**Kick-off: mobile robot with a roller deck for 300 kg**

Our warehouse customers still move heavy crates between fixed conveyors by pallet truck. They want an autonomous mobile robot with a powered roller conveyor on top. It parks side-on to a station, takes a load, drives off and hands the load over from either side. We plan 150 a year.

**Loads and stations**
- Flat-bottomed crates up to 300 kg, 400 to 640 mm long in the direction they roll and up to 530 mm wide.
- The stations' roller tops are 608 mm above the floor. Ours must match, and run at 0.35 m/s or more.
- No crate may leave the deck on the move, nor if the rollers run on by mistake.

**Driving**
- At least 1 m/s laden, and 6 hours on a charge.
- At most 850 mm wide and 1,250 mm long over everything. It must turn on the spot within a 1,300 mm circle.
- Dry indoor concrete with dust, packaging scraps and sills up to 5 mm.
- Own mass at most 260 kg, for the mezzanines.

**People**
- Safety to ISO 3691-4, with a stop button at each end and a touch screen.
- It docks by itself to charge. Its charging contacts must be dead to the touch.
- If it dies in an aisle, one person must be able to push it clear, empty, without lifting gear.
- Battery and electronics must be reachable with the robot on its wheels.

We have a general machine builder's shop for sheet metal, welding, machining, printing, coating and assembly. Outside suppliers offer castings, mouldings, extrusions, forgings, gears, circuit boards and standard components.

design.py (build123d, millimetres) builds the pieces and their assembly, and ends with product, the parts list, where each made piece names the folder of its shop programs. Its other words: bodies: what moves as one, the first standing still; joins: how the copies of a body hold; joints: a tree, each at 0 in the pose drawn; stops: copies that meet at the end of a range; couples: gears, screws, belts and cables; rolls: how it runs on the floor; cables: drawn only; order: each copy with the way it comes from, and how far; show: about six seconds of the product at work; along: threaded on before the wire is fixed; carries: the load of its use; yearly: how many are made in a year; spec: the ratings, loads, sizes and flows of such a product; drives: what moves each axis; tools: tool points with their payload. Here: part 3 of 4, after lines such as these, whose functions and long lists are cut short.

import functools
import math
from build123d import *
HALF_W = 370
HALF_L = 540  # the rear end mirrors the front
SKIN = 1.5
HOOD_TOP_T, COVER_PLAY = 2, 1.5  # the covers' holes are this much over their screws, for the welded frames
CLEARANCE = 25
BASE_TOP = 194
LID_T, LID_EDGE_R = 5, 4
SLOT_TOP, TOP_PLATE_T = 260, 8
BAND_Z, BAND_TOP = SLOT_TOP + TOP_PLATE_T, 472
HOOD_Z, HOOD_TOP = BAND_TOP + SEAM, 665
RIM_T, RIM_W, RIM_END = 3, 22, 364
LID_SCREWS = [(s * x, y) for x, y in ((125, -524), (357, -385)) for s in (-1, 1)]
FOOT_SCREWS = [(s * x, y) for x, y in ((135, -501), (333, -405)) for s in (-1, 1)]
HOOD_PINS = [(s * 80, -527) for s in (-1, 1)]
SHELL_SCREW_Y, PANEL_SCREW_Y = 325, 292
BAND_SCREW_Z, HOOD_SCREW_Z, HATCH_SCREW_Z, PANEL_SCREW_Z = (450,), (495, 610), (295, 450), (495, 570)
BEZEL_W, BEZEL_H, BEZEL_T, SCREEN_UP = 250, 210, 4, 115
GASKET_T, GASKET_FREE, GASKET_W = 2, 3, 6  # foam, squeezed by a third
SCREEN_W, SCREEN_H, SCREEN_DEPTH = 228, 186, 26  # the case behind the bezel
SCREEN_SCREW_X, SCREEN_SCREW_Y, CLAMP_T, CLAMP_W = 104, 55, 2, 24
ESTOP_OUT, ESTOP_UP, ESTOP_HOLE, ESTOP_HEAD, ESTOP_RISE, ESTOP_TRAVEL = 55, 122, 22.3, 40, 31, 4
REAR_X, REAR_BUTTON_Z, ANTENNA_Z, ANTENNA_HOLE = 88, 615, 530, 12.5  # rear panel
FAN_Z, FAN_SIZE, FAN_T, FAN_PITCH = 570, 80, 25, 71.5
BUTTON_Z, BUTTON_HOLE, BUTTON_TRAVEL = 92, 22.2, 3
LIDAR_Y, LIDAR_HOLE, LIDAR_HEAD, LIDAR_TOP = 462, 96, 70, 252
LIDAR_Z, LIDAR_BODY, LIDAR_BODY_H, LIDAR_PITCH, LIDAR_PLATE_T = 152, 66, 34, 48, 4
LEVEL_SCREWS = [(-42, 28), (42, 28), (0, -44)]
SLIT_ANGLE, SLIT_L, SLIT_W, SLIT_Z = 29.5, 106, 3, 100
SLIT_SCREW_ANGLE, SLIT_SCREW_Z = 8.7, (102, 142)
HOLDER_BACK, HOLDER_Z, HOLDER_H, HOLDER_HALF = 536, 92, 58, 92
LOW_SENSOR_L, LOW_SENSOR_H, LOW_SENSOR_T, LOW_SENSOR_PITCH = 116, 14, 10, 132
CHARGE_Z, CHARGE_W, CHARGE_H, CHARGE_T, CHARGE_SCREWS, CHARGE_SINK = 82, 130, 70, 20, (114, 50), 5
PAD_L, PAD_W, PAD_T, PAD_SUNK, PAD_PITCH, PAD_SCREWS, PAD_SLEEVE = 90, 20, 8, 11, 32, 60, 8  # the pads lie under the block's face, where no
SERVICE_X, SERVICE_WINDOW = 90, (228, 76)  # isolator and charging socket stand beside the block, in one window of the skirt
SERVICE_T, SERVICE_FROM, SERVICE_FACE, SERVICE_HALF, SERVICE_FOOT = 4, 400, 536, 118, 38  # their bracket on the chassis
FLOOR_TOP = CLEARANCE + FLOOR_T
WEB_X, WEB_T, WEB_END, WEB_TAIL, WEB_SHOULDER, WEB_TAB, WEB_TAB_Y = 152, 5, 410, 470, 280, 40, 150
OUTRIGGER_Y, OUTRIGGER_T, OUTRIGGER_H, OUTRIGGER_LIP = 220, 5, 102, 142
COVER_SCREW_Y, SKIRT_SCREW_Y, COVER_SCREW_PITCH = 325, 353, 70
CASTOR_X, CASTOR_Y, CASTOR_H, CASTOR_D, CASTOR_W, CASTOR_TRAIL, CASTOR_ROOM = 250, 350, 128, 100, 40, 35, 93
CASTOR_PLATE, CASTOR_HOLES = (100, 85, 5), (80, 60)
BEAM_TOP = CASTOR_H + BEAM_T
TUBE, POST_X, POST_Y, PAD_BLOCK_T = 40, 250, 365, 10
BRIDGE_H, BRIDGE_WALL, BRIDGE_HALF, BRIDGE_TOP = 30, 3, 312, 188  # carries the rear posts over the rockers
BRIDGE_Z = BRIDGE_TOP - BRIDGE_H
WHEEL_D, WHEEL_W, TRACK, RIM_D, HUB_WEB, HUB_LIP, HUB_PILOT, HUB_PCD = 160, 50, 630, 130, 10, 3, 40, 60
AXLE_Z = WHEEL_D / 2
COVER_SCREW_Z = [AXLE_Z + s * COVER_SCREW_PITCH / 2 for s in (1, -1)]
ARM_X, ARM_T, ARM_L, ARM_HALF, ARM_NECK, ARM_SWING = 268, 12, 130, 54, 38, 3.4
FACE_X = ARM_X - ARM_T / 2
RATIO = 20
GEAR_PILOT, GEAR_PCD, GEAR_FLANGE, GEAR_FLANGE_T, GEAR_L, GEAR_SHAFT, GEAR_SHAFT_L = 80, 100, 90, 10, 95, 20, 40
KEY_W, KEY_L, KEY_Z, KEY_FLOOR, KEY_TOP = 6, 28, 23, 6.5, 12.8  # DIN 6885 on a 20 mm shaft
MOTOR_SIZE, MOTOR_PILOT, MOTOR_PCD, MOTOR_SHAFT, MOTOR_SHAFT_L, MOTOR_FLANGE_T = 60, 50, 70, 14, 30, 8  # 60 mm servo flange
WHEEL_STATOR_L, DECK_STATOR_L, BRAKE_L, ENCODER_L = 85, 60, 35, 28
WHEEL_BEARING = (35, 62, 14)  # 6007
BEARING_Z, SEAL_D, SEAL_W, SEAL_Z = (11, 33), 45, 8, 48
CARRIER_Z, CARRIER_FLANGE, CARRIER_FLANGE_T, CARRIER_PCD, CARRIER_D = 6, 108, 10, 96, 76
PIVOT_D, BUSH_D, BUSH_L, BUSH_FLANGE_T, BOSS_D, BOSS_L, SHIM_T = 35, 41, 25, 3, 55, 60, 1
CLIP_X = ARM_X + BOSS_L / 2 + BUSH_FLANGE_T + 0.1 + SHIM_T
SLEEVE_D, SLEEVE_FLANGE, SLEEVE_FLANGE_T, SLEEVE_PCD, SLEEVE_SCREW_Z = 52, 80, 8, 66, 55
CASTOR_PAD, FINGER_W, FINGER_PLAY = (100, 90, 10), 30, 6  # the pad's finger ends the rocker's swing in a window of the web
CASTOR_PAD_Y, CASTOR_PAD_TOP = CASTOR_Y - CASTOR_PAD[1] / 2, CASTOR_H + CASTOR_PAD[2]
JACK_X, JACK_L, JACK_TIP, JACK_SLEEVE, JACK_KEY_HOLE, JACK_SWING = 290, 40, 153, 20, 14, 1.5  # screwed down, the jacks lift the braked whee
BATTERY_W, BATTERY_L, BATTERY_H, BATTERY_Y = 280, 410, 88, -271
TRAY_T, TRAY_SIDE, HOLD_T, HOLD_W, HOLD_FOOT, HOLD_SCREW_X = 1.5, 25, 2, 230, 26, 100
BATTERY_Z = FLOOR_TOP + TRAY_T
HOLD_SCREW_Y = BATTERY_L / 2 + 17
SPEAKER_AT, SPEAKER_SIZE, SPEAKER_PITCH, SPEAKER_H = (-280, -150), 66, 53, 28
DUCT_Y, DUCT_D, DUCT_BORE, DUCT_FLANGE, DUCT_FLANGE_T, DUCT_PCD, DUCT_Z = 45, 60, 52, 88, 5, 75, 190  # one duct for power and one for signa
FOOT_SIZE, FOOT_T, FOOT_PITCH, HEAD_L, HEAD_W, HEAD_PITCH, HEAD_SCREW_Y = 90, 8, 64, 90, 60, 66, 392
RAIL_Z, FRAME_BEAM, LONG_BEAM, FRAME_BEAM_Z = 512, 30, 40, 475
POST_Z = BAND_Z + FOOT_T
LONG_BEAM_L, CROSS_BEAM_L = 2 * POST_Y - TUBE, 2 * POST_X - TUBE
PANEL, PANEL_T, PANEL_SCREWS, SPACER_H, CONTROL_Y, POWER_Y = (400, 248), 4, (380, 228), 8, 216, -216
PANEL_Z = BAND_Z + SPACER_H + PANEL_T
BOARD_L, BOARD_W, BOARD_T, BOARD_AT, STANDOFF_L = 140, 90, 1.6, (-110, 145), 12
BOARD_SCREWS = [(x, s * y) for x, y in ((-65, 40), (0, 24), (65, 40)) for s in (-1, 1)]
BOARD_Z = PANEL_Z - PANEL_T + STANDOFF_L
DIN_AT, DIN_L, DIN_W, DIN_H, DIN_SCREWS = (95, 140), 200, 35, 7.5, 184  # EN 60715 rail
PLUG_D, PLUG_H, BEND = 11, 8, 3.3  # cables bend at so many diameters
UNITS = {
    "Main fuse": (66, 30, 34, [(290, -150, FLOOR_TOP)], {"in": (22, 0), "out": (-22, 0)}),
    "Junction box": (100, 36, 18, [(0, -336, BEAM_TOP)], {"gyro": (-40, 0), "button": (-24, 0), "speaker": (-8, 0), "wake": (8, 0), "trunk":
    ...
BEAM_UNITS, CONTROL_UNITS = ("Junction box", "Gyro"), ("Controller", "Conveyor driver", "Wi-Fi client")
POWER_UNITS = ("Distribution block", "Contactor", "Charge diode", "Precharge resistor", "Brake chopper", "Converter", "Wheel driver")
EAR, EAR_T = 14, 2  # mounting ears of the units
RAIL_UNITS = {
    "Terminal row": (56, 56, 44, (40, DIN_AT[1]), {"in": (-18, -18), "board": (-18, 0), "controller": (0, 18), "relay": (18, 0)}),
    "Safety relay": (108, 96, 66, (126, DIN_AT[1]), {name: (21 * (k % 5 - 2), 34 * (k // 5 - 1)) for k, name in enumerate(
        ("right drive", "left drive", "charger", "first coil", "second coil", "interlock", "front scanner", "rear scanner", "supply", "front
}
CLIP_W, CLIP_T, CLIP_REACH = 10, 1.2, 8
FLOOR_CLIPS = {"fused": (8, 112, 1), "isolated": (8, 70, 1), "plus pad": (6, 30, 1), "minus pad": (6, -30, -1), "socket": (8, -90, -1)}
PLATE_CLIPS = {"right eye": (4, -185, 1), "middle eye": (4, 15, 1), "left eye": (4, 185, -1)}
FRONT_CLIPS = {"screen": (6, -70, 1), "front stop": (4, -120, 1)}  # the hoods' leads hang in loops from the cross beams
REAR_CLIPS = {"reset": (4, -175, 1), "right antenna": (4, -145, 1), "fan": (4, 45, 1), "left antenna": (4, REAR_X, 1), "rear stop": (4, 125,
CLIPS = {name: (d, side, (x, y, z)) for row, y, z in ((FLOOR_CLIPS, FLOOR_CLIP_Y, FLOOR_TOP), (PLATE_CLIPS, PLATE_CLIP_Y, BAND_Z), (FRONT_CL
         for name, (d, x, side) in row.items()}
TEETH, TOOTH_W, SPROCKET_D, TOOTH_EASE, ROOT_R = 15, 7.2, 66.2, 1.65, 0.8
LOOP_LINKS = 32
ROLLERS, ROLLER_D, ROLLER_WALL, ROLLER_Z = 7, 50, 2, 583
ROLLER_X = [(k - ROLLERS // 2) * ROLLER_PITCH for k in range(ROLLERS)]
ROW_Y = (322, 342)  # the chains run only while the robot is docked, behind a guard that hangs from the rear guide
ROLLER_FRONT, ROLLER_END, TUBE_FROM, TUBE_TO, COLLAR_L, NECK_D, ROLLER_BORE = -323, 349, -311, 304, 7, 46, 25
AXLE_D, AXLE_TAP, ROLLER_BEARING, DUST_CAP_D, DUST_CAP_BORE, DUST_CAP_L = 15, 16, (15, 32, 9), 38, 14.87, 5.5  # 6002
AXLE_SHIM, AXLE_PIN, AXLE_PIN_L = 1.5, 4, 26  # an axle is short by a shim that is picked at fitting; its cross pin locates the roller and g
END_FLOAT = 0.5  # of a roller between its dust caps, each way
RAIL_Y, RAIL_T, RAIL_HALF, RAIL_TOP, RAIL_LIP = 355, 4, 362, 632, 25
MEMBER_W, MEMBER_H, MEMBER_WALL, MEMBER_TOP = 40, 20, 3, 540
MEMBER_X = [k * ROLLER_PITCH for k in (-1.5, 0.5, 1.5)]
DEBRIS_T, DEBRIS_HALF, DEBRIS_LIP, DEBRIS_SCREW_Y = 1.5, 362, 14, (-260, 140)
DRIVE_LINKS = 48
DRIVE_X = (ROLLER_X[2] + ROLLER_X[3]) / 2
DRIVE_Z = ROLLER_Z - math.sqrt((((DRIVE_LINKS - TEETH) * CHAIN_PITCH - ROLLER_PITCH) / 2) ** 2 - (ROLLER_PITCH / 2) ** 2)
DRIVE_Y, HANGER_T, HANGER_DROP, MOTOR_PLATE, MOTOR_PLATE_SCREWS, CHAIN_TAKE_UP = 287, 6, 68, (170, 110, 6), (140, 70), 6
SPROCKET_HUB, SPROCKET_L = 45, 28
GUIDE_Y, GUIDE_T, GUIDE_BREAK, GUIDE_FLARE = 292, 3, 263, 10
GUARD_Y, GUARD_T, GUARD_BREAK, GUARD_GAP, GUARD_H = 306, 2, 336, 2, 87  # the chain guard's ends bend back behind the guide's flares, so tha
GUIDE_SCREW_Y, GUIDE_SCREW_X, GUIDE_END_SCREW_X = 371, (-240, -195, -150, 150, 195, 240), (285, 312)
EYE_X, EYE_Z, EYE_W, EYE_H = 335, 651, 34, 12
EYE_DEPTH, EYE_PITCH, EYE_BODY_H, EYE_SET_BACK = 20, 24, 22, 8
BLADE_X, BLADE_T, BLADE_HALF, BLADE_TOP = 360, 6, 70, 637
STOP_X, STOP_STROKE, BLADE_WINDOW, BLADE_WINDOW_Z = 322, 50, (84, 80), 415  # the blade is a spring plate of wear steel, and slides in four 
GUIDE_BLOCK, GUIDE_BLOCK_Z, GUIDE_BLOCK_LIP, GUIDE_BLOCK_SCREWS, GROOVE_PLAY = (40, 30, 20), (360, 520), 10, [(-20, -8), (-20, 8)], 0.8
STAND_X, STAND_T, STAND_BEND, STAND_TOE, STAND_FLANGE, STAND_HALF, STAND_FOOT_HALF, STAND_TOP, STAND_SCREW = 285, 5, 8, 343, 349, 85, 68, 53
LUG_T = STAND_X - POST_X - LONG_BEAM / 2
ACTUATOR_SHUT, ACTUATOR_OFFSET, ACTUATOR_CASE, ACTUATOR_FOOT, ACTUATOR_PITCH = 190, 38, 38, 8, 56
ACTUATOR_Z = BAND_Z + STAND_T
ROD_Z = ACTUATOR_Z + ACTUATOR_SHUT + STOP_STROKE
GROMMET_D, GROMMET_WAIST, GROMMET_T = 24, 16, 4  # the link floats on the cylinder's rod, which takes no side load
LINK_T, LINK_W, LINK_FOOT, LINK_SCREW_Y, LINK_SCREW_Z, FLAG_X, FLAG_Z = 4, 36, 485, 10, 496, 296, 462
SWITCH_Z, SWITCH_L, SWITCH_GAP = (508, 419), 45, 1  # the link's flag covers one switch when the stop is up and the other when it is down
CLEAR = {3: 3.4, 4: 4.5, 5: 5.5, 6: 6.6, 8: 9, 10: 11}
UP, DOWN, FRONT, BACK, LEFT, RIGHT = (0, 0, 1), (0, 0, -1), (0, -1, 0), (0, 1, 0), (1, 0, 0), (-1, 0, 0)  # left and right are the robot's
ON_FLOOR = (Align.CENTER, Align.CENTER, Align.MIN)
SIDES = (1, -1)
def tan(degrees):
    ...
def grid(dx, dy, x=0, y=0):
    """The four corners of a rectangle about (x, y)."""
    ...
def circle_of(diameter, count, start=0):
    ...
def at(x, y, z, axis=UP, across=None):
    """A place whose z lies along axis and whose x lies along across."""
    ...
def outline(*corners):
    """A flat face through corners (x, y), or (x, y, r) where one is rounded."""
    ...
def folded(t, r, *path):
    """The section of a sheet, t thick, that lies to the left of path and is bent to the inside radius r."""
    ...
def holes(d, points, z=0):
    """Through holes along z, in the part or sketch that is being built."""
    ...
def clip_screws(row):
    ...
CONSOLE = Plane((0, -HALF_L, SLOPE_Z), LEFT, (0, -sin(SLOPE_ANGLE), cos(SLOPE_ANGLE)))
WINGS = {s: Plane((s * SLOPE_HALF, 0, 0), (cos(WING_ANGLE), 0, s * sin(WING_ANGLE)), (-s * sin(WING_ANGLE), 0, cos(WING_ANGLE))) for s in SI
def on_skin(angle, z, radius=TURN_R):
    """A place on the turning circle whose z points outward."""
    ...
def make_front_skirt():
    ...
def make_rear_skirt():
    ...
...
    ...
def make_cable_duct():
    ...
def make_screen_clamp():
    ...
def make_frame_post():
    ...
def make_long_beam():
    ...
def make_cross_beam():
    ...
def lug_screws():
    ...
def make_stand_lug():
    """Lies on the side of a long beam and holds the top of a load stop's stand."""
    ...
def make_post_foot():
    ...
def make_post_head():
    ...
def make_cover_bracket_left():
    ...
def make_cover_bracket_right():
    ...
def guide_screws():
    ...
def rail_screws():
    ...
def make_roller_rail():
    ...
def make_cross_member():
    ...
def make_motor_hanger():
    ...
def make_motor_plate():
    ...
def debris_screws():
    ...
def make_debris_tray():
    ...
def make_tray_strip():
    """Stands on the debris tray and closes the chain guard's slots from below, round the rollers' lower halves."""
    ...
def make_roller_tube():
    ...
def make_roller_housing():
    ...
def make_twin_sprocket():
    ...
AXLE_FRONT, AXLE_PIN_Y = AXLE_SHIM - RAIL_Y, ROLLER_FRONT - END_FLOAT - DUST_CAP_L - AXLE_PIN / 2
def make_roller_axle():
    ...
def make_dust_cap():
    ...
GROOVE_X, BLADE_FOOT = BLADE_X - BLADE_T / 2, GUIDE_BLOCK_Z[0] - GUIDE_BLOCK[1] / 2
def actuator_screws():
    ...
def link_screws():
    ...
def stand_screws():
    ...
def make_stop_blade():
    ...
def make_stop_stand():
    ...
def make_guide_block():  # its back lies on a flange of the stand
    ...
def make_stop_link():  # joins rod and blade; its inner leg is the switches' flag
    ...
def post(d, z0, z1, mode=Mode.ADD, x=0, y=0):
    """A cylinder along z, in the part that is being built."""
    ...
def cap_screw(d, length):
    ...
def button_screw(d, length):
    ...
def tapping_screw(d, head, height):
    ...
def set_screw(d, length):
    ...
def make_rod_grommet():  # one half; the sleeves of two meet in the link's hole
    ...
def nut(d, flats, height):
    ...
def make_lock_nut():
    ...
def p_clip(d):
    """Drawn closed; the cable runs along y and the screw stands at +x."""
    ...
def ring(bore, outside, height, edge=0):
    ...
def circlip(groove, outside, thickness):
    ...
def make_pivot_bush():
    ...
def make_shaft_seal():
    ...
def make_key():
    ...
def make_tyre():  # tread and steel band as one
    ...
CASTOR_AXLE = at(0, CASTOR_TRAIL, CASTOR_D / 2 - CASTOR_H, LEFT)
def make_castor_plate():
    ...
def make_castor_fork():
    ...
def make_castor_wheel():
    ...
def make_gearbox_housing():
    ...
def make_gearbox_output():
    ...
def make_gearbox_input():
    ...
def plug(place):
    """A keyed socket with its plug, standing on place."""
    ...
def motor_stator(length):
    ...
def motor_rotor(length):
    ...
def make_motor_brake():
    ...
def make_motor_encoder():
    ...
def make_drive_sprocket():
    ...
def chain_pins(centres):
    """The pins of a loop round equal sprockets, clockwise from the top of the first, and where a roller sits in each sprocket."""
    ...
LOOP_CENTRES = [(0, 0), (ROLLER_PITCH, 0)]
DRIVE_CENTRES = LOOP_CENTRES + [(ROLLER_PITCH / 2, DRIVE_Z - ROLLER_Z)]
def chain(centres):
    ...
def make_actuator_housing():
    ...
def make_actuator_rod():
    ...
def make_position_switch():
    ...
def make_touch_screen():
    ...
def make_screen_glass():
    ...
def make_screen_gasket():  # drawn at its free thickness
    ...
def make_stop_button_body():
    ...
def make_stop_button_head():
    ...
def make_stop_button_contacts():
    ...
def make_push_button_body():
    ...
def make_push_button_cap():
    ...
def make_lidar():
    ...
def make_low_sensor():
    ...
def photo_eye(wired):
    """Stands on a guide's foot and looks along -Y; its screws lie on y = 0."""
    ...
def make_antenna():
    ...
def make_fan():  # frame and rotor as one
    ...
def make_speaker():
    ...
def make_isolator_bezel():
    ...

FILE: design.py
def make_isolator_knob():
    with BuildPart() as knob:
        with BuildSketch(Plane.XY.offset(5)):
            SlotOverall(38, 10, rotation=90)
        extrude(amount=11)
        post(8, -12.1, 5)
        post(12, -12.9, -12.1)
    return knob.part


ISOLATOR_PLUGS = [at(s * 11, 0, -46, DOWN) for s in SIDES]


def make_isolator_body():
    with BuildPart() as body:
        with BuildSketch(Plane.XY.offset(-SERVICE_T)):
            RectangleRounded(44, 44, 5)
        extrude(amount=SERVICE_T - 46)
        Hole(22 / 2, 13)
        for place in ISOLATOR_PLUGS:
            plug(place)
    return body.part


def make_charging_socket():
    with BuildPart() as socket:
        turned([(0, 2), (9, 2), (9, 6), (15, 6, 1), (15, 0), (11, 0), (11, -26), (0, -26)])
        for x, y in circle_of(9, 3, 90):  # the live contacts lie deep in the insulator
            post(3, -10, 2, Mode.SUBTRACT, x, y)
    return socket.part


# ---------------------------------------------------------------- electrical units

POLE_PITCH, BATTERY_PLUG_Y, BATTERY_PLUG_X = 16, BATTERY_L / 2 - 30, (63, 10)  # the power plug, and the signal plug of the BMS


def make_battery():
    with BuildPart() as battery:
        Box(BATTERY_W, BATTERY_L, BATTERY_H, align=ON_FLOOR)
        chamfer(battery.edges().filter_by(Axis.Z) + battery.edges().group_by(Axis.Z)[0] + battery.edges().group_by(Axis.Z)[-1], 2)
        with Locations(*[(x, BATTERY_PLUG_Y, BATTERY_H) for x in BATTERY_PLUG_X]):
            Box(2 * POLE_PITCH, POLE_PITCH, PLUG_H - 2, align=ON_FLOOR)
    return battery.part


def electrical_unit(name, fins=0):
    """A cased unit with mounting ears, cooling fins on its long sides, and its sockets on top."""
    length, width, height, _, sockets = UNITS[name]
    along_x = length > width
    with BuildPart() as unit:
        Box(length, width, height, align=ON_FLOOR)
        chamfer(unit.edges().filter_by(Axis.Z), 2)
        Box(*((length + 2 * EAR, width - 4) if along_x else (length - 4, width + 2 * EAR)), EAR_T, align=ON_FLOOR)
        for k in range(fins):
            with Locations((0, 0, 8 + (height - 14) * k / fins)):
                with GridLocations(*((0, width, 1, 2) if along_x else (length, 0, 2, 1))):
                    Box(*((length, 6) if along_x else (6, width)), 3, align=ON_FLOOR, mode=Mode.SUBTRACT)
        holes(CLEAR[4], unit_screws(name))
        for x, y in sockets.values():
            plug(Pos(x, y, height))
    return unit.part


def make_din_rail():
    with BuildPart() as rail:
        with BuildSketch(Plane.YZ):
            add(folded(1, 0.5, (-DIN_W / 2, DIN_H - 1), (-13.5, DIN_H - 1), (-13.5, 0), (13.5, 0), (13.5, DIN_H - 1), (DIN_W / 2, DIN_H - 1)))
        extrude(amount=DIN_L / 2, both=True)
        holes(CLEAR[4], [(s * DIN_SCREWS / 2, 0) for s in SIDES])
    return rail.part


def rail_unit(name):
    """A unit whose foot hooks round the flanges of the 35 mm rail; z = 0 is the rail's top."""
    length, width, height, _, sockets = RAIL_UNITS[name]
    with BuildPart() as unit:
        Box(length, width, height, align=ON_FLOOR)
        chamfer(unit.edges().filter_by(Axis.X).group_by(Axis.Z)[-1], 3)
        with BuildSketch(Plane.YZ):
            for s in SIDES:
                add(outline(*[(s * (DIN_W / 2 + y), z) for y, z in ((0, 0), (0, -1), (-0.6, -1), (0.5, -3.5), (2, -3.5), (2, 0))]))
        extrude(amount=length / 2, both=True)
        for x, y in sockets.values():
            plug(Pos(x, y, height))
    return unit.part


# ---------------------------------------------------------------- where each copy stands

def lift(z):
    return Pos(0, 0, z)


def on(frames, *places):
    """Each place in each frame."""
    return [frame * place for frame in frames for place in places]


def spots(points, z=0, axis=UP):
    return [at(x, y, z, axis) for x, y in points]


def turned_over(z=0):
    return at(0, 0, z, DOWN)


ENDS = [Location(), Rot(0, 0, 180)]  # as drawn, and turned to the other end or side
NOSE, TAIL = ENDS[:1], ENDS[1:]
POSTS = spots(grid(2 * POST_X, 2 * POST_Y))
CASTORS = spots(grid(2 * CASTOR_X, 2 * CASTOR_Y), CASTOR_H)
ARMS = [Pos(s * ARM_X, 0, 0) for s in SIDES]
PIVOTS = on(ARMS, at(0, ARM_L, AXLE_Z, LEFT))
PIN_ENDS = [at(0, ARM_L, AXLE_Z, (s, 0, 0), UP) for s in SIDES]
SLEEVES = on(PIN_ENDS, lift(WEB_X + WEB_T))
JACKS = [Pos(s * JACK_X, POST_Y, 0) for s in SIDES]
DUCTS = on(ENDS, Pos(0, DUCT_Y, BAND_Z))
DRIVES = [at(s * FACE_X, 0, AXLE_Z, (s, 0, 0), UP) for s in SIDES]
DECK_DRIVE = [at(DRIVE_X, DRIVE_Y, DRIVE_Z, BACK)]
DECK_OUTPUT = on(DECK_DRIVE, Rot(0, 0, -chain_pins(DRIVE_CENTRES)[1][2]))
GEARBOXES, OUTPUTS = DRIVES + DECK_DRIVE, DRIVES + DECK_OUTPUT
MOTORS = on(GEARBOXES, lift(-GEAR_L))
STATOR_LS = [WHEEL_STATOR_L, WHEEL_STATOR_L, DECK_STATOR_L]
BRAKES = [motor * lift(-length) for motor, length in zip(MOTORS, STATOR_LS)]
ROLLER_REARS = [at(x, ROLLER_END, ROLLER_Z, BACK) * Rot(0, 0, k % 2 * 180 / TEETH - 90) for k, x in enumerate(ROLLER_X)]
ROLLER_FRONTS = [at(x, ROLLER_FRONT, ROLLER_Z, FRONT) for x in ROLLER_X]
ROLLER_ENDS = [end for pair in zip(ROLLER_FRONTS, ROLLER_REARS) for end in pair]
LOOPS = [0, 1, 3, 4, 5]  # each loop links this roller with the next; the drive chain takes the remaining pair
CHAINS = [at(ROLLER_X[k], ROW_Y[k % 2], ROLLER_Z, BACK if k % 2 else FRONT) for k in LOOPS]
DRIVE_CHAIN = [at(ROLLER_X[2], ROW_Y[0], ROLLER_Z, FRONT)]
STOPS = on(ENDS, Pos(STOP_X, 0, 0))
GUIDE_BLOCKS = on(ENDS, *[at(GROOVE_X, s * (STAND_HALF - STAND_T), z, (0, -s, 0)) for s in SIDES for z in GUIDE_BLOCK_Z])
STAND_SCREWS = on(ENDS, *spots(stand_screws(), BAND_Z + STAND_T))
LUG_SCREWS = on(ENDS, *[at(STAND_X + STAND_T, y, z, LEFT) for y, z in lug_screws()])
CLIP_SIZES = sorted({d for d, _, _ in CLIPS.values()})
SWITCH_TIP, GROMMET_TOP = FLAG_X - SWITCH_GAP, ROD_Z + 2 * GROMMET_T + LINK_T
SWITCHES = on(ENDS, *[at(SWITCH_TIP, 0, z, RIGHT) for z in SWITCH_Z])
EYES = [Pos(x, eye_screws(x)[0][1], RAIL_TOP + GUIDE_T) for x in (-EYE_X, 0, EYE_X)]
LIDARS = on(ENDS, Pos(0, -LIDAR_Y, LIDAR_Z))
HOLDER = [Location((0, 0, HOLDER_Z), SLIT_ANGLE)]
LOW_SENSOR = on(HOLDER, at(0, -HOLDER_BACK, SLIT_Z - HOLDER_Z, BACK, RIGHT))
BATTERY = [Pos(0, BATTERY_Y, BATTERY_Z)]
SCREEN = [CONSOLE.location * Pos(0, SCREEN_UP, GASKET_T)]
CLAMPS = on(SCREEN, *[Location((x, y, -SCREEN_DEPTH), 0 if x > 0 else 180) for x, y in grid(2 * SCREEN_SCREW_X, 2 * SCREEN_SCREW_Y)])


def on_rear(x, z, y=HALF_L):
    return at(x, y, z, BACK, RIGHT)


ESTOPS = [CONSOLE.location * WINGS[-1].location * Pos(-ESTOP_OUT, ESTOP_UP, 0), on_rear(REAR_X, REAR_BUTTON_Z)]
BUTTONS = [at(0, -HALF_L, BUTTON_Z, FRONT), on_rear(-REAR_X, REAR_BUTTON_Z)]  # power, reset
ANTENNAS = [on_rear(s * REAR_X, ANTENNA_Z) for s in SIDES]
FAN, CHARGER = [on_rear(0, FAN_Z)], [on_rear(0, CHARGE_Z, SERVICE_FACE)]
PAD_STUDS = on(CHARGER, *spots(grid(PAD_SCREWS, PAD_PITCH)))
ISOLATOR, SOCKET = ([on_rear(s * SERVICE_X, CHARGE_Z, SERVICE_FACE)] for s in SIDES)
BEHIND = turned_over(-SKIN)
BOARD = [Pos(*BOARD_AT, BOARD_Z)]


def side_screws(ys, zs):
    return [at(s * HALF_W, y, z, (s, 0, 0)) for s in SIDES for y in ys for z in zs]


PLACES = {
    "Floor plate": [lift(CLEARANCE)],
    "Chassis web": [at(s * (WEB_X + WEB_T / 2), 0, 0, LEFT) for s in SIDES],
    "Outrigger": [at(0, 0, AXLE_Z, DOWN), at(0, 0, AXLE_Z, UP, RIGHT)],
    "Cover lug": [at(s * (HALF_W - SKIN - OUTRIGGER_T / 2), 0, 0, LEFT) for s in SIDES],
    "Castor beam": [lift(CASTOR_H)], "Service bracket": NOSE,

    "Bridge": [at(-BRIDGE_HALF, POST_Y, BRIDGE_TOP - BRIDGE_H / 2, LEFT)],
    "Jack sleeve": on(JACKS, lift(BRIDGE_Z)), "Jack screw": on(JACKS, lift(JACK_TIP + JACK_L)),
    "Slot post": on(POSTS[::2], lift(BEAM_TOP)), "Rear post": on(POSTS[1::2], lift(BRIDGE_TOP)),
    "Tapped pad": on(POSTS, lift(SLOT_TOP - PAD_BLOCK_T)),
    "Castor plate": CASTORS, "Castor fork": CASTORS, "Castor wheel": on(CASTORS, CASTOR_AXLE),
    "Castor screw": on(CASTORS, *spots(grid(*CASTOR_HOLES), -CASTOR_PLATE[2], DOWN)),
    "Drive arm": on(ARMS, at(0, 0, AXLE_Z, LEFT)),
    "Castor pad": [at(s * CASTOR_X, CASTOR_Y, CASTOR_H + CASTOR_PAD[2] / 2, (0, 0, s), (s, 0, 0)) for s in SIDES],
    "Pivot boss": PIVOTS, "Pivot pin": PIN_ENDS[:1],
    "Pivot bush": on(PIVOTS, lift(BOSS_L / 2), turned_over(-BOSS_L / 2)),
    "Pivot sleeve": SLEEVES, "Pivot screw": on(SLEEVES, *spots(circle_of(SLEEVE_PCD, 6, 30), SLEEVE_FLANGE_T)), "Pivot set screw": on(SLEEVES, at(PIN_R + 8, 0, SLEEVE_SCREW_Z, LEFT)),
    "Pivot shim": on(PIN_ENDS, lift(CLIP_X - SHIM_T)), "Pivot circlip": on(PIN_ENDS, lift(CLIP_X + 0.05)),
    "Bearing carrier": DRIVES, "Bearing spacer": DRIVES, "Wheel shaft": DRIVES, "Wheel hub": DRIVES, "Tyre": DRIVES,
    "Wheel bearing inner": on(DRIVES, *map(lift, BEARING_Z)), "Wheel bearing outer": on(DRIVES, *map(lift, BEARING_Z)),
    "Shaft seal": on(DRIVES, lift(SEAL_Z)),
    "Shaft circlip": on(DRIVES, lift(BEARING_Z[0] - 1.5)),
    "Carrier screw": on(DRIVES, *spots(circle_of(CARRIER_PCD, 6, 30), ARM_T + CARRIER_FLANGE_T)),
    "Wheel screw": on(DRIVES, *spots(circle_of(HUB_PCD, 6), HUB_END)),
    "Gearbox housing": GEARBOXES, "Gearbox input": GEARBOXES, "Gearbox output": OUTPUTS, "Key": OUTPUTS,
    "Gearbox screw": on(DRIVES, *spots(circle_of(GEAR_PCD, 4, 45), -GEAR_FLANGE_T, DOWN)),
    "Deck gearbox screw": on(DECK_DRIVE, *spots(circle_of(GEAR_PCD, 4, 45), -GEAR_FLANGE_T, DOWN)),
    "Wheel motor stator": MOTORS[:2], "Wheel motor rotor": MOTORS[:2], "Wheel motor brake": BRAKES[:2], "Wheel motor encoder": on(BRAKES[:2], lift(-BRAKE_L)),
    "Deck motor stator": MOTORS[2:], "Deck motor rotor": MOTORS[2:], "Deck motor brake": BRAKES[2:], "Deck motor encoder": on(BRAKES[2:], lift(-BRAKE_L)),
    "Motor screw": on(MOTORS, *spots(circle_of(MOTOR_PCD, 4, 45), -MOTOR_FLANGE_T, DOWN)),
    "Battery tray": on(BATTERY, lift(-TRAY_T)), "Battery": BATTERY, "Battery clamp": on(BATTERY, *ENDS),
    "Battery screw": on(BATTERY, *spots(grid(2 * HOLD_SCREW_X, 2 * HOLD_SCREW_Y), HOLD_T)),
    "Power plate": [lift(PANEL_Z - PANEL_T)], "Control plate": [lift(PANEL_Z - PANEL_T)],
    "Plate spacer": spots(panel_screws(), BAND_Z),
    "Power plate screw": spots(panel_screws()[:4], PANEL_Z), "Control plate screw": spots(panel_screws()[4:], PANEL_Z),
    **{name: [Pos(*place) for place in unit[3]] for name, unit in UNITS.items()},
    **{name: [Pos(*unit[3], PANEL_Z + DIN_H)] for name, unit in RAIL_UNITS.items()},
    "Power unit screw": spots(screws_of(*POWER_UNITS), PANEL_Z + EAR_T),
    "Beam unit screw": spots(screws_of(*BEAM_UNITS), BEAM_TOP + EAR_T),
    "Fuse screw": spots(screws_of("Main fuse"), FLOOR_TOP + EAR_T),
    "Control unit screw": spots(screws_of(*CONTROL_UNITS), PANEL_Z + EAR_T) + spots(din_screws(), PANEL_Z + 1),
    "Mounting rail": [Pos(*DIN_AT, PANEL_Z)],
    "IO board": BOARD, "Board standoff": on(BOARD, *spots(BOARD_SCREWS, -STANDOFF_L)), "Board screw": on(BOARD, *spots(BOARD_SCREWS, BOARD_T)),
    "Speaker": [Pos(*SPEAKER_AT, FLOOR_TOP)], "Speaker screw": spots(speaker_screws(), FLOOR_TOP + 2),
    "Lidar": LIDARS, "Lidar plate": LIDARS,
    "Lidar screw": on(LIDARS, *spots(grid(LIDAR_PITCH, LIDAR_PITCH), -LIDAR_PLATE_T, DOWN)),
    "Levelling bush": on(LIDARS, *spots(LEVEL_SCREWS, BEAM_TOP - LIDAR_Z)), "Levelling screw": on(LIDARS, *spots(LEVEL_SCREWS)),
    "Front skirt": on(NOSE, lift(CLEARANCE)), "Rear skirt": on(TAIL, lift(CLEARANCE)),
    "Foot rim": on(ENDS, lift(FLOOR_TOP), lift(BAND_Z), lift(HOOD_Z)),
    "Top rim": on(ENDS, lift(BASE_TOP - LID_T - RIM_T), lift(BAND_TOP - RIM_T)),
    "Skirt screw": side_screws([s * SKIRT_SCREW_Y for s in SIDES], COVER_SCREW_Z),
    "Base lid": on(NOSE, lift(BASE_TOP - LID_T)), "Rear lid": on(TAIL, lift(BASE_TOP - LID_T)), "Lid screw": on(ENDS, *spots(LID_SCREWS, BASE_TOP)),
    "Base side cover": ENDS,
    "Side cover screw": side_screws([s * COVER_SCREW_Y for s in SIDES], COVER_SCREW_Z),
    "Sensor holder": HOLDER, "Low obstacle sensor": LOW_SENSOR,
    "Holder screw": [on_skin(SLIT_ANGLE + s * SLIT_SCREW_ANGLE, z) for s in SIDES for z in SLIT_SCREW_Z] + on(LOW_SENSOR, *spots([(s * LOW_SENSOR_PITCH / 2, 0) for s in SIDES], 2)),
    "Push button body": BUTTONS, "Push button cap": BUTTONS, "Push button nut": on(BUTTONS, BEHIND),
    "Charging block": CHARGER, "Charging pad": on(CHARGER, *spots([(0, s * PAD_PITCH / 2) for s in SIDES], CHARGE_T - PAD_SUNK)),
    "Pad sleeve": PAD_STUDS, "Pad washer": on(PAD_STUDS, turned_over()), "Pad screw": on(PAD_STUDS, turned_over(-1)),
    "Charging block screw": on(CHARGER, *spots(grid(*CHARGE_SCREWS), CHARGE_T - CHARGE_SINK)),
    "Isolator bezel": ISOLATOR, "Isolator knob": ISOLATOR, "Isolator body": ISOLATOR,
    "Charging socket": SOCKET, "Charging socket nut": on(SOCKET, turned_over(-SERVICE_T)),
    "Top plate": [lift(SLOT_TOP)], "Top plate screw": on(POSTS, lift(BAND_Z)),
    "Cable duct": DUCTS, "Duct screw": spots(duct_screws(), BAND_Z + DUCT_FLANGE_T),
    "Post foot": on(POSTS, lift(BAND_Z)), "Frame post": on(POSTS, lift(POST_Z)),
    "Post head": [Location((x, y, RAIL_Z - FOOT_T), 0 if y > 0 else 180) for x, y in grid(2 * POST_X, 2 * POST_Y)],
    "Long beam": [at(s * POST_X, -LONG_BEAM_L / 2, FRAME_BEAM_Z, BACK) for s in SIDES],
    "Cross beam": [at(-CROSS_BEAM_L / 2, s * POST_Y, FRAME_BEAM_Z, LEFT) for s in SIDES],
    "Cover bracket left": ENDS, "Cover bracket right": ENDS,
    "Foot screw": on(POSTS, *spots(grid(FOOT_PITCH, FOOT_PITCH), POST_Z)),
    "Stop stand": ENDS, "Stop blade": ENDS, "Stop link": ENDS,
    "Guide block": GUIDE_BLOCKS, "Guide block screw": on(GUIDE_BLOCKS, *spots(GUIDE_BLOCK_SCREWS, -STAND_T, DOWN)),
    "Link screw": on(ENDS, *[at(BLADE_X, y, z, LEFT) for y, z in link_screws()]),
    "Rod grommet": on(STOPS, lift(ROD_Z), turned_over(GROMMET_TOP)), "Rod washer": on(STOPS, lift(GROMMET_TOP)), "Rod screw": on(STOPS, lift(GROMMET_TOP + 1.6)),
    "Actuator housing": on(STOPS, lift(ACTUATOR_Z)), "Actuator rod": on(STOPS, lift(ROD_Z)),
    "Actuator screw": on(STOPS, *spots(actuator_screws(), ACTUATOR_Z + ACTUATOR_FOOT)),
    "Position switch": SWITCHES, "Switch nut": on(SWITCHES, lift(SWITCH_TIP - STAND_X), turned_over(SWITCH_TIP - STAND_X - STAND_T)),
    "Stand washer": STAND_SCREWS, "Stand screw": on(STAND_SCREWS, lift(1.6)),
    "Stand lug": on(ENDS, at(STAND_X - LUG_T, 0, FRAME_BEAM_Z, LEFT)), "Lug washer": LUG_SCREWS, "Lug screw": on(LUG_SCREWS, lift(1.6)),
    **{f"Cable clip {size}": [Location(place, 90 - 90 * side) for d, side, place in CLIPS.values() if d == size] for size in CLIP_SIZES},
    **{screw: [Pos(*clip_screws([name])[0], CLIPS[name][2][2] + 2 * CLIP_T) for name in names]
       for screw, names in (("Clip screw", [*FLOOR_CLIPS, *PLATE_CLIPS]), ("Beam clip screw", [*FRONT_CLIPS, *REAR_CLIPS]))},
    "Roller rail": ENDS,
    "Cross member": [at(x, RAIL_Y, MEMBER_TOP - MEMBER_H / 2, FRONT) for x in MEMBER_X],
    "Motor hanger": [at(DRIVE_X, DRIVE_Y, DRIVE_Z, FRONT)], "Motor plate": DECK_DRIVE,
    "Motor plate washer": on(DECK_DRIVE, *spots(grid(*MOTOR_PLATE_SCREWS), MOTOR_PLATE[2])),
    "Motor plate screw": on(DECK_DRIVE, *spots(grid(*MOTOR_PLATE_SCREWS), MOTOR_PLATE[2] + 1.6)),
    "Drive sprocket": on(DECK_OUTPUT, lift(ROW_Y[0] - DRIVE_Y)),
    "Set screw": on(DECK_OUTPUT, at(KEY_FLOOR + KEY_W + 8, 0, ROW_Y[0] - DRIVE_Y - SPROCKET_L / 2, LEFT)),
    "Debris tray": [lift(MEMBER_TOP)], "Tray screw": spots(debris_screws(), MEMBER_TOP + DEBRIS_T),
    "Roller tube": [at(x, TUBE_FROM, ROLLER_Z, BACK) for x in ROLLER_X], "Roller housing": ROLLER_FRONTS, "Twin sprocket": ROLLER_REARS,
    "Roller bearing inner": on(ROLLER_ENDS, lift(-ROLLER_BEARING[2])), "Roller bearing outer": on(ROLLER_ENDS, lift(-ROLLER_BEARING[2])),
    "Roller axle": [at(x, 0, ROLLER_Z, BACK) for x in ROLLER_X], "Dust cap": on(ROLLER_ENDS, lift(END_FLOAT)),
    "Axle shim": [at(x, AXLE_FRONT, ROLLER_Z, FRONT) for x in ROLLER_X], "Axle pin": [at(x - AXLE_PIN_L / 2, AXLE_PIN_Y, ROLLER_Z, LEFT) for x in ROLLER_X],
    "Axle screw": [at(x, s * (RAIL_Y + RAIL_T), ROLLER_Z, (0, s, 0)) for x in ROLLER_X for s in SIDES],
    "Chain": CHAINS, "Drive chain": DRIVE_CHAIN,
    "Rail screw": on(ENDS, *spots([(x, HEAD_SCREW_Y) for x in rail_screws()], RAIL_Z + RAIL_T)),
    **{name: on(ENDS, lift(RAIL_TOP)) for name in ("Guide", "Guide end left", "Guide end right")},
    "Chain guard": on(NOSE, lift(RAIL_TOP)),
    "Tray strip": [Pos(0, GUARD_Y - GUARD_GAP, MEMBER_TOP + DEBRIS_T)],
    "Guide screw": on(ENDS, *spots([(x, GUIDE_SCREW_Y) for x in guide_screws()], RAIL_TOP + GUIDE_T)),
    "Photo-eye": EYES, "Reflector": on(TAIL, *EYES),
    "Eye screw": on(on(ENDS, *EYES), *spots([(s * EYE_PITCH / 2, 0) for s in SIDES], EYE_BODY_H)),
    "Band": on(ENDS, lift(BAND_Z)), "Band screw": on(ENDS, *spots(FOOT_SCREWS, BAND_Z + RIM_T)),
    "Hood pin": on(ENDS, *spots(HOOD_PINS, BAND_TOP)),
    "Front hood wall": on(NOSE, lift(HOOD_Z)), "Rear hood wall": on(TAIL, lift(HOOD_Z)),
    "Front hood top": on(NOSE, lift(HOOD_TOP - HOOD_TOP_T)), "Rear hood top": on(TAIL, lift(HOOD_TOP - HOOD_TOP_T)),
    "Console": [CONSOLE.location], "Touch screen": SCREEN, "Screen glass": SCREEN, "Screen gasket": SCREEN,
    "Screen clamp": CLAMPS, "Screen screw": on(CLAMPS, turned_over(-CLAMP_T)),
    "Stop button body": ESTOPS, "Stop button head": ESTOPS, "Stop button contacts": ESTOPS,
    "Antenna": ANTENNAS, "Antenna nut": on(ANTENNAS, BEHIND),
    "Fan": on(FAN, BEHIND), "Fan screw": on(FAN, *spots(grid(FAN_PITCH, FAN_PITCH))), "Fan nut": on(FAN, *spots(grid(FAN_PITCH, FAN_PITCH), -SKIN - FAN_T, DOWN)),
    "Shell screw": side_screws([s * SHELL_SCREW_Y for s in SIDES], BAND_SCREW_Z + HOOD_SCREW_Z),
    "Service hatch": on(ENDS, Pos(HALF_W, 0, BAND_Z)), "Side panel": on(ENDS, Pos(HALF_W, 0, HOOD_Z)),
    "Panel screw": side_screws([s * PANEL_SCREW_Y for s in SIDES], HATCH_SCREW_Z + PANEL_SCREW_Z),
}


def placed(name, shape):
    return [place * shape for place in PLACES[name]]


if __name__ == "__main__":
    assembly = Compound(children=[
        *placed("Floor plate", make_floor_plate()),  # Floor plate
        *placed("Chassis web", make_chassis_web()),  # Chassis web
        *placed("Outrigger", make_outrigger()),  # Outrigger
        *placed("Cover lug", make_cover_lug()),  # Cover lug
        *placed("Castor beam", make_castor_beam()),  # Castor beam
        *placed("Bridge", make_bridge()),  # Bridge
        *placed("Jack sleeve", make_jack_sleeve()),  # Jack sleeve
        *placed("Jack screw", set_screw(10, JACK_L)),  # Jack screw
        *placed("Service bracket", make_service_bracket()),  # Service bracket
        *placed("Slot post", make_slot_post()),  # Slot post
        *placed("Rear post", make_rear_post()),  # Rear post
        *placed("Tapped pad", make_tapped_pad()),  # Tapped pad
        *placed("Castor plate", make_castor_plate()),  # Castor plate
        *placed("Castor fork", make_castor_fork()),  # Castor fork
        *placed("Castor wheel", make_castor_wheel()),  # Castor wheel
        *placed("Castor screw", cap_screw(8, 14)),  # Castor screw
        *placed("Drive arm", make_drive_arm()),  # Drive arm
        *placed("Pivot boss", make_pivot_boss()),  # Pivot boss
        *placed("Castor pad", make_castor_pad()),  # Castor pad
        *placed("Pivot pin", make_pivot_pin()),  # Pivot pin
        *placed("Pivot sleeve", make_pivot_sleeve()),  # Pivot sleeve
        *placed("Pivot set screw", set_screw(6, 8)),  # Pivot set screw
        *placed("Pivot shim", ring(PIVOT_D + 0.1, 45, SHIM_T)),  # Pivot shim
        *placed("Pivot bush", make_pivot_bush()),  # Pivot bush
        *placed("Pivot circlip", circlip(33, 41, 1.5)),  # Pivot circlip
        *placed("Pivot screw", cap_screw(5, 14)),  # Pivot screw
        *placed("Bearing carrier", make_bearing_carrier()),  # Bearing carrier
        *placed("Bearing spacer", make_bearing_spacer()),  # Bearing spacer
        *placed("Wheel shaft", make_wheel_shaft()),  # Wheel shaft
        *placed("Wheel hub", make_wheel_hub()),  # Wheel hub
        *placed("Tyre", make_tyre()),  # Tyre
        *placed("Wheel bearing inner", ring(WHEEL_BEARING[0], 45.5, WHEEL_BEARING[2], 0.7)),  # Wheel bearing inner
        *placed("Wheel bearing outer", ring(45.6, *WHEEL_BEARING[1:], 0.7)),  # Wheel bearing outer
        *placed("Shaft seal", make_shaft_seal()),  # Shaft seal
        *placed("Shaft circlip", circlip(33, 41, 1.5)),  # Shaft circlip
        *placed("Carrier screw", cap_screw(6, 20)),  # Carrier screw
        *placed("Wheel screw", cap_screw(8, 20)),  # Wheel screw
        *placed("Gearbox housing", make_gearbox_housing()),  # Gearbox housing
        *placed("Gearbox input", make_gearbox_input()),  # Gearbox input
        *placed("Gearbox output", make_gearbox_output()),  # Gearbox output
        *placed("Key", make_key()),  # Key
        *placed("Gearbox screw", cap_screw(6, 20)),  # Gearbox screw
        *placed("Deck gearbox screw", cap_screw(6, 16)),  # Deck gearbox screw
        *placed("Wheel motor stator", motor_stator(WHEEL_STATOR_L)),  # Wheel motor stator
        *placed("Wheel motor rotor", motor_rotor(WHEEL_STATOR_L)),  # Wheel motor rotor
        *placed("Wheel motor brake", make_motor_brake()),  # Wheel motor brake
        *placed("Wheel motor encoder", make_motor_encoder()),  # Wheel motor encoder
        *placed("Deck motor stator", motor_stator(DECK_STATOR_L)),  # Deck motor stator
        *placed("Deck motor rotor", motor_rotor(DECK_STATOR_L)),  # Deck motor rotor
        *placed("Deck motor brake", make_motor_brake()),  # Deck motor brake
        *placed("Deck motor encoder", make_motor_encoder()),  # Deck motor encoder
        *placed("Motor screw", cap_screw(5, 16)),  # Motor screw
        *placed("Battery tray", make_battery_tray()),  # Battery tray
        *placed("Battery clamp", make_battery_clamp()),  # Battery clamp
        *placed("Battery", make_battery()),  # Battery
        *placed("Battery screw", cap_screw(5, 8)),  # Battery screw
        *placed("Power plate", make_power_plate()),  # Power plate
        *placed("Control plate", make_control_plate()),  # Control plate
        *placed("Plate spacer", ring(4.3, 8, SPACER_H)),  # Plate spacer
        *placed("Power plate screw", cap_screw(4, 20)),  # Power plate screw
        *placed("Control plate screw", cap_screw(4, 20)),  # Control plate screw
        *placed("Wheel driver", electrical_unit("Wheel driver", fins=6)),  # Wheel driver
        *placed("Converter", electrical_unit("Converter", fins=6)),  # Converter
        *placed("Contactor", electrical_unit("Contactor")),  # Contactor
        *placed("Main fuse", electrical_unit("Main fuse")),  # Main fuse
        *placed("Distribution block", electrical_unit("Distribution block")),  # Distribution block
        *placed("Charge diode", electrical_unit("Charge diode", fins=3)),  # Charge diode
        *placed("Precharge resistor", electrical_unit("Precharge resistor")),  # Precharge resistor
        *placed("Brake chopper", electrical_unit("Brake chopper", fins=6)),  # Brake chopper
        *placed("Junction box", electrical_unit("Junction box")),  # Junction box
        *placed("Gyro", electrical_unit("Gyro")),  # Gyro
        *placed("Controller", electrical_unit("Controller", fins=4)),  # Controller
        *placed("Conveyor driver", electrical_unit("Conveyor driver", fins=3)),  # Conveyor driver
        *placed("Wi-Fi client", electrical_unit("Wi-Fi client")),  # Wi-Fi client
        *placed("Terminal row", rail_unit("Terminal row")),  # Terminal row
        *placed("Safety relay", rail_unit("Safety relay")),  # Safety relay
        *placed("Power unit screw", cap_screw(4, 6)),  # Power unit screw
        *placed("Beam unit screw", cap_screw(4, 6)),  # Beam unit screw
        *placed("Fuse screw", cap_screw(4, 6)),  # Fuse screw
        *placed("Control unit screw", cap_screw(4, 6)),  # Control unit screw
        *placed("Mounting rail", make_din_rail()),  # Mounting rail
        *placed("IO board", make_io_board()),  # IO board
        *placed("Board standoff", ring(3, 4.2, STANDOFF_L)),  # Board standoff
        *placed("Board screw", cap_screw(3, 6)),  # Board screw
        *placed("Speaker", make_speaker()),  # Speaker
        *placed("Speaker screw", cap_screw(4, 6)),  # Speaker screw
        *placed("Lidar", make_lidar()),  # Lidar
        *placed("Lidar plate", make_lidar_plate()),  # Lidar plate
        *placed("Lidar screw", cap_screw(4, 10)),  # Lidar screw
        *placed("Levelling bush", ring(5.3, 13, LIDAR_Z - LIDAR_PLATE_T - BEAM_TOP)),  # Levelling bush
        *placed("Levelling screw", cap_screw(5, 25)),  # Levelling screw
        *placed("Front skirt", make_front_skirt()),  # Front skirt
        *placed("Rear skirt", make_rear_skirt()),  # Rear skirt
        *placed("Foot rim", make_foot_rim()),  # Foot rim
        *placed("Top rim", make_top_rim()),  # Top rim
        *placed("Skirt screw", button_screw(5, 8)),  # Skirt screw
        *placed("Base lid", make_base_lid()),  # Base lid
        *placed("Rear lid", make_rear_lid()),  # Rear lid
        *placed("Lid screw", button_screw(3, 8)),  # Lid screw
        *placed("Base side cover", make_base_side_cover()),  # Base side cover
        *placed("Side cover screw", button_screw(5, 8)),  # Side cover screw
        *placed("Sensor holder", make_sensor_holder()),  # Sensor holder
        *placed("Low obstacle sensor", make_low_sensor()),  # Low obstacle sensor
        *placed("Holder screw", tapping_screw(2.9, 5.6, 2.2)),  # Holder screw
        *placed("Push button body", make_push_button_body()),  # Push button body
        *placed("Push button cap", make_push_button_cap()),  # Push button cap
        *placed("Push button nut", nut(22, 25, 3)),  # Push button nut
        *placed("Charging block", make_charging_block()),  # Charging block
        *placed("Charging pad", make_charging_pad()),  # Charging pad
        *placed("Pad sleeve", ring(5.3, PAD_SLEEVE, CHARGE_T - PAD_SUNK)),  # Pad sleeve
        *placed("Pad washer", ring(5.3, 10, 1)),  # Pad washer
        *placed("Pad screw", cap_screw(5, 16)),  # Pad screw
        *placed("Charging block screw", cap_screw(4, 20)),  # Charging block screw
        *placed("Isolator bezel", make_isolator_bezel()),  # Isolator bezel
        *placed("Isolator knob", make_isolator_knob()),  # Isolator knob
        *placed("Isolator body", make_isolator_body()),  # Isolator body
        *placed("Charging socket", make_charging_socket()),  # Charging socket
        *placed("Charging socket nut", nut(22, 26, 4)),  # Charging socket nut
        *placed("Top plate", make_top_plate()),  # Top plate
        *placed("Top plate screw", cap_screw(10, 20)),  # Top plate screw
        *placed("Cable duct", make_cable_duct()),  # Cable duct
        *placed("Duct screw", cap_screw(4, 12)),  # Duct screw
        *placed("Post foot", make_post_foot()),  # Post foot
        *placed("Frame post", make_frame_post()),  # Frame post
        *placed("Post head", make_post_head()),  # Post head
        *placed("Long beam", make_long_beam()),  # Long beam
        *placed("Cross beam", make_cross_beam()),  # Cross beam
        *placed("Cover bracket left", make_cover_bracket_left()),  # Cover bracket left
        *placed("Cover bracket right", make_cover_bracket_right()),  # Cover bracket right
        *placed("Foot screw", cap_screw(8, 16)),  # Foot screw
        *placed("Stop stand", make_stop_stand()),  # Stop stand
        *placed("Stop blade", make_stop_blade()),  # Stop blade
        *placed("Stop link", make_stop_link()),  # Stop link
        *placed("Link screw", button_screw(5, 10)),  # Link screw
        *placed("Rod grommet", make_rod_grommet()),  # Rod grommet
        *placed("Rod washer", ring(8.4, 16, 1.6)),  # Rod washer
        *placed("Guide block", make_guide_block()),  # Guide block
        *placed("Guide block screw", cap_screw(6, 20)),  # Guide block screw
        *placed("Rod screw", button_screw(8, 25)),  # Rod screw
        *placed("Actuator housing", make_actuator_housing()),  # Actuator housing
        *placed("Actuator rod", make_actuator_rod()),  # Actuator rod
        *placed("Actuator screw", cap_screw(5, 12)),  # Actuator screw
        *placed("Position switch", make_position_switch()),  # Position switch
        *placed("Switch nut", nut(8, 13, 4)),  # Switch nut
        *placed("Stand washer", ring(8.4, 16, 1.6)),  # Stand washer
        *placed("Stand screw", cap_screw(8, 16)),  # Stand screw
        *placed("Stand lug", make_stand_lug()),  # Stand lug
        *placed("Lug washer", ring(8.4, 16, 1.6)),  # Lug washer
        *placed("Lug screw", cap_screw(8, 20)),  # Lug screw
        *placed("Cable clip 4", p_clip(4)),  # Cable clip 4
        *placed("Cable clip 6", p_clip(6)),  # Cable clip 6
        *placed("Cable clip 8", p_clip(8)),  # Cable clip 8
        *placed("Clip screw", button_screw(4, 6)),  # Clip screw
        *placed("Beam clip screw", tapping_screw(4.2, 8, 3.2)),  # Beam clip screw
        *placed("Roller rail", make_roller_rail()),  # Roller rail
        *placed("Cross member", make_cross_member()),  # Cross member
        *placed("Motor hanger", make_motor_hanger()),  # Motor hanger
        *placed("Motor plate", make_motor_plate()),  # Motor plate
        *placed("Motor plate washer", ring(6.4, 12, 1.6)),  # Motor plate washer
        *placed("Motor plate screw", cap_screw(6, 14)),  # Motor plate screw
        *placed("Drive sprocket", make_drive_sprocket()),  # Drive sprocket
        *placed("Set screw", set_screw(6, 8)),  # Set screw
        *placed("Debris tray", make_debris_tray()),  # Debris tray
        *placed("Tray strip", make_tray_strip()),  # Tray strip
        *placed("Tray screw", button_screw(3, 6)),  # Tray screw
        *placed("Roller tube", make_roller_tube()),  # Roller tube
        *placed("Roller housing", make_roller_housing()),  # Roller housing
        *placed("Twin sprocket", make_twin_sprocket()),  # Twin sprocket
        *placed("Roller bearing inner", ring(AXLE_D, 20.4, ROLLER_BEARING[2], 0.3)),  # Roller bearing inner
        *placed("Roller bearing outer", ring(20.8, *ROLLER_BEARING[1:], 0.3)),  # Roller bearing outer
        *placed("Roller axle", make_roller_axle()),  # Roller axle
        *placed("Dust cap", make_dust_cap()),  # Dust cap
        *placed("Axle shim", ring(8.2, 14, AXLE_SHIM)),  # Axle shim
        *placed("Axle pin", ring(2.4, AXLE_PIN, AXLE_PIN_L, 0.3)),  # Axle pin
        *placed("Axle screw", cap_screw(8, 16)),  # Axle screw
        *placed("Chain", chain(LOOP_CENTRES)),  # Chain
        *placed("Drive chain", chain(DRIVE_CENTRES)),  # Drive chain
        *placed("Rail screw", cap_screw(8, 12)),  # Rail screw
        *placed("Guide", make_guide()),  # Guide

        *placed("Guide end left", make_guide_end_left()),  # Guide end left
        *placed("Guide end right", make_guide_end_right()),  # Guide end right
        *placed("Chain guard", make_chain_guard()),  # Chain guard
        *placed("Guide screw", cap_screw(4, 8)),  # Guide screw
        *placed("Photo-eye", photo_eye(True)),  # Photo-eye
        *placed("Reflector", photo_eye(False)),  # Reflector
        *placed("Eye screw", cap_screw(3, 25)),  # Eye screw
        *placed("Band", make_band()),  # Band
        *placed("Band screw", cap_screw(5, 10)),  # Band screw
        *placed("Hood pin", make_hood_pin()),  # Hood pin
        *placed("Front hood wall", make_front_hood_wall()),  # Front hood wall
        *placed("Rear hood wall", make_rear_hood_wall()),  # Rear hood wall
        *placed("Front hood top", make_front_hood_top()),  # Front hood top
        *placed("Rear hood top", make_rear_hood_top()),  # Rear hood top
        *placed("Console", make_console()),  # Console
        *placed("Touch screen", make_touch_screen()),  # Touch screen
        *placed("Screen glass", make_screen_glass()),  # Screen glass
        *placed("Screen gasket", make_screen_gasket()),  # Screen gasket
        *placed("Screen clamp", make_screen_clamp()),  # Screen clamp
        *placed("Screen screw", cap_screw(4, 8)),  # Screen screw
        *placed("Stop button body", make_stop_button_body()),  # Stop button body
        *placed("Stop button head", make_stop_button_head()),  # Stop button head
        *placed("Stop button contacts", make_stop_button_contacts()),  # Stop button contacts
        *placed("Antenna", make_antenna()),  # Antenna
        *placed("Antenna nut", nut(12, 17, 4)),  # Antenna nut
        *placed("Fan", make_fan()),  # Fan
        *placed("Fan screw", button_screw(4, 35)),  # Fan screw
        *placed("Fan nut", make_lock_nut()),  # Fan nut
        *placed("Shell screw", button_screw(4, 6)),  # Shell screw
        *placed("Service hatch", make_service_hatch()),  # Service hatch
        *placed("Side panel", make_side_panel()),  # Side panel
        *placed("Panel screw", button_screw(4, 6)),  # Panel screw
    ])


# ---------------------------------------------------------------- the product

WHITE, GREY, DARK, ZINC = "#f4f4f4 paint", "#63666a paint", "#45474a paint", "zinc steel"
CASTOR = "heavy plate castor, swivelling, hardened races, polyurethane on aluminium wheel 100 x 40, 128 high, 350 kg"
BEARING_6007 = "deep-groove ball bearing 6007-2RS C3, 35 x 62 x 14"
GEARBOX = "planetary gearbox, size 80, two stages, 20:1, 120 N m"
WHEEL_MOTOR = "servo motor 48 V 400 W, 3000 rpm, 1.27 N m, with 24 V spring brake and encoder"
DECK_MOTOR = "brushless motor 48 V 200 W, 3000 rpm, 0.64 N m, with 24 V spring brake and Hall encoder"
ACTUATOR = "foot-mounted electric cylinder 24 V 1.5 A, 500 N, 25 mm/s, stroke 50, self-locking, with end switches"
CHAIN, LONG_CHAIN = (f"roller chain 08B-1, simplex, {links} pitches" for links in (LOOP_LINKS, DRIVE_LINKS))
STOP_BUTTON = "emergency stop button 22 mm, 40 mm flat head, twist release, 2 NC"
BUTTON = "panel push button 22 mm, momentary, flush, 2 NO, 5 A, red ring lit 24 V"
ISOLATOR_SWITCH = "battery isolator switch, single pole, 125 A 80 V DC, 22 mm panel mounting"
CHARGING_SOCKET = "circular panel socket 22 mm, 3 touch-proof female contacts, 20 A"
TOUCH_PANEL = "touch screen panel 8.7 inch, 24 V 8 W, with gasket"
ANTENNA = "dual-band puck antenna, M12 bulkhead"
COARSE = {4: 0.7, 5: 0.8}


def made(folder, material, finish):
    return {"folder": folder, "material": material, "finish": finish}


def unit(name, material, finish, grams, threads=()):
    return {"bought": name, "material": material, "finish": finish, "grams": grams, **({"threads": threads} if threads else {})}


def tapped(d, points, z0, z1):
    return [{"male": False, "d": d, "pitch": COARSE[d], "from": [x, y, z0], "to": [x, y, z1]} for x, y in points]


def threaded(d, pitch, z0, z1, male=True):
    return [{"male": male, "d": d, "pitch": pitch, "from": [0, 0, z0], "to": [0, 0, z1]}]


def share(name, k=0, of=1):
    """The copies of a piece that belong to the k-th of so many like units."""
    count = len(PLACES[name]) // of
    return [f"{name}-{k * count + i + 1}" for i in range(count)]


def shares(names, k=0, of=1):
    return [copy for name in names for copy in share(name, k, of)]


def place_of(copy):
    name, _, number = copy.rpartition("-")
    return PLACES[name][int(number) - 1]


def where(place):
    return [round(v, 3) for v in place.position]


def way(place, sign=1):
    return [round(sign * v, 5) + 0 for v in Plane(place).z_dir]


def put(copies, source=UP, travel=150):
    return [{"put": [copies] if isinstance(copies, str) else copies, "from": list(source), "travel": travel}]


def each(copies, source=UP, travel=150):
    return [step for copy in copies for step in put(copy, source, travel)]


def fit(copies, travel=40, sign=1):
    """Screws, nuts and rings go on along their own axes; those that share a direction go together."""
    ways = {}
    for copy in share(copies) if isinstance(copies, str) else copies:
        ways.setdefault(tuple(way(place_of(copy), sign)), []).append(copy)
    return [step for source, together in ways.items() for step in put(together, source, travel)]


def group(name, *steps):
    return [{"group": name, "steps": [step for part in steps for step in part]}]


def joined(how, first, second):
    """Each of first with its like in second; a shorter second is shared out evenly."""
    first, second = ([c] if isinstance(c, str) else c for c in (first, second))
    return [[a, second[k * len(second) // len(first)], how] for k, a in enumerate(first)]


HANDS = ("left", "right")
BRACKETS = ["Cover bracket left-2", "Cover bracket right-1", "Cover bracket right-2", "Cover bracket left-1"]  # in the order of the posts
SHELLS = ["Front skirt-1", "Band-1", "Front hood wall-1", "Rear skirt-1", "Band-2", "Rear hood wall-1"]  # in the order of the foot rims

bodies = {"frame": ["Floor plate-1"]}
joints, stops, couples, drives = [], [], [], []


def joint(name, parent, place, copies, kind="hinge", axis=None, **more):
    bodies[name] = copies
    joints.append({"name": name, "type": kind, "on": parent, "moves": name, "at": where(place), "axis": list(axis or way(place)), **more})


REAR_CASTORS = {3: "left arm", 1: "right arm"}
JACK_TRAVEL = JACK_TIP - CASTOR_PAD_TOP + (POST_Y - ARM_L - 4) * tan(JACK_SWING)
for k, (hand, castor) in enumerate(zip(HANDS, REAR_CASTORS)):
    arm, wheel, rotor, stop, n = f"{hand} arm", f"{hand} wheel", f"{hand} rotor", f"{hand} stop", k + 1
    joint(arm, "frame", PIVOTS[k], shares(["Drive arm", "Pivot boss", "Castor pad", "Pivot bush", "Bearing carrier", "Wheel bearing outer", "Shaft seal", "Carrier screw", "Gearbox screw",
                                           "Wheel motor stator", "Wheel motor brake", "Wheel motor encoder"], k, 2)
          + shares(["Gearbox housing", "Motor screw"], k, 3) + shares(["Castor plate", "Castor screw"], castor, 4), range=[-ARM_SWING, ARM_SWING])
    joint(wheel, arm, DRIVES[k], shares(["Wheel shaft", "Wheel hub", "Tyre", "Wheel bearing inner", "Bearing spacer", "Shaft circlip", "Wheel screw"], k, 2) + shares(["Gearbox output", "Key"], k, 3), axis=LEFT)
    joint(rotor, arm, MOTORS[k], [f"Wheel motor rotor-{n}", f"Gearbox input-{n}"], axis=LEFT)
    joint(f"{hand} jack", "frame", PLACES["Jack screw"][k], [f"Jack screw-{n}"], "screw", DOWN, pitch=1.5, range=[0, int(360 * JACK_TRAVEL / 1.5)], after={arm: -JACK_SWING})
    joint(stop, "frame", PLACES["Actuator rod"][k], shares(["Stop blade", "Stop link", "Link screw", "Rod grommet", "Rod washer", "Rod screw", "Actuator rod"], k, 2), "slide", UP, range=[-STOP_STROKE, 0])
    stops += [{"joint": arm, "at": s * ARM_SWING, "between": [f"Castor pad-{n}", f"Chassis web-{n}"]} for s in SIDES]
    couples.append({"follows": rotor, "drive": wheel, "ratio": RATIO, "between": [f"Gearbox input-{n}", f"Gearbox output-{n}"], "unit": True})
    drives += [{"joint": wheel, "by": [f"Wheel motor stator-{n}", f"Wheel motor rotor-{n}"], "rated": 24, "peak": 72, "speed": 900, "brake": True},
               {"joint": stop, "by": [f"Actuator housing-{n}", f"Actuator rod-{n}"], "rated": 500, "peak": 700, "speed": 25, "brake": True}]  # the stop's brake is its self-locking screw
for k, castor in enumerate(CASTORS):
    joint(f"castor {k + 1} swivel", REAR_CASTORS.get(k, "frame"), castor, [f"Castor fork-{k + 1}"])
    joint(f"castor {k + 1} wheel", f"castor {k + 1} swivel", castor * CASTOR_AXLE, [f"Castor wheel-{k + 1}"])
joint("conveyor", "frame", DECK_DRIVE[0], ["Drive sprocket-1", "Gearbox output-3", "Key-3", "Set screw-1"])
joint("conveyor rotor", "frame", MOTORS[2], ["Deck motor rotor-1", "Gearbox input-3"])
couples.append({"follows": "conveyor rotor", "drive": "conveyor", "ratio": RATIO, "between": ["Gearbox input-3", "Gearbox output-3"], "unit": True})
drives.append({"joint": "conveyor", "by": ["Deck motor stator-1", "Deck motor rotor-1"], "rated": 12, "peak": 36, "speed": 900, "brake": True})
for k in range(ROLLERS):
    joint(f"roller {k + 1}", "frame", PLACES["Roller axle"][k], shares(["Roller tube", "Roller housing", "Twin sprocket", "Roller bearing outer"], k, ROLLERS))
couples += [{"follows": f"roller {n}", "drive": "conveyor", "between": [f"Twin sprocket-{n}", "Drive sprocket-1"], "belt": "Drive chain-1"} for n in (3, 4)]
couples += [{"follows": f"roller {far}", "drive": f"roller {near}", "between": [f"Twin sprocket-{far}", f"Twin sprocket-{near}"], "belt": f"Chain-{LOOPS.index(min(near, far) - 1) + 1}"}
            for near, far in ((3, 2), (2, 1), (4, 5), (5, 6), (6, 7))]
for k, end in enumerate(("front", "rear")):
    joint(f"{end} stop button", "frame", ESTOPS[k], [f"Stop button head-{k + 1}"], "slide", way(ESTOPS[k], -1), range=[0, ESTOP_TRAVEL], holds_by=[f"Stop button head-{k + 1}", f"Stop button body-{k + 1}"])
for k, name in enumerate(("power button", "reset button")):
    joint(name, "frame", BUTTONS[k], [f"Push button cap-{k + 1}"], "slide", way(BUTTONS[k], -1), range=[0, BUTTON_TRAVEL])
joint("isolator", "frame", ISOLATOR[0], ["Isolator knob-1"], range=[0, 90], holds_by=["Isolator knob-1", "Isolator bezel-1"])

joins = [
    # MIG fillets on chassis, arms, frame and deck
    *joined("weld", shares(["Chassis web", "Outrigger", "Cover lug"]), "Floor plate-1"),
    *joined("weld", share("Outrigger"), share("Chassis web")),
    *[pair for name in ("Castor beam", "Bridge", "Service bracket") for pair in joined("weld", share("Chassis web"), share(name))],
    *joined("weld", share("Slot post"), "Castor beam-1"),
    *joined("weld", shares(["Rear post", "Jack sleeve"]), "Bridge-1"),
    *joined("weld", share("Tapped pad"), ["Slot post-1", "Rear post-1", "Slot post-2", "Rear post-2"]),
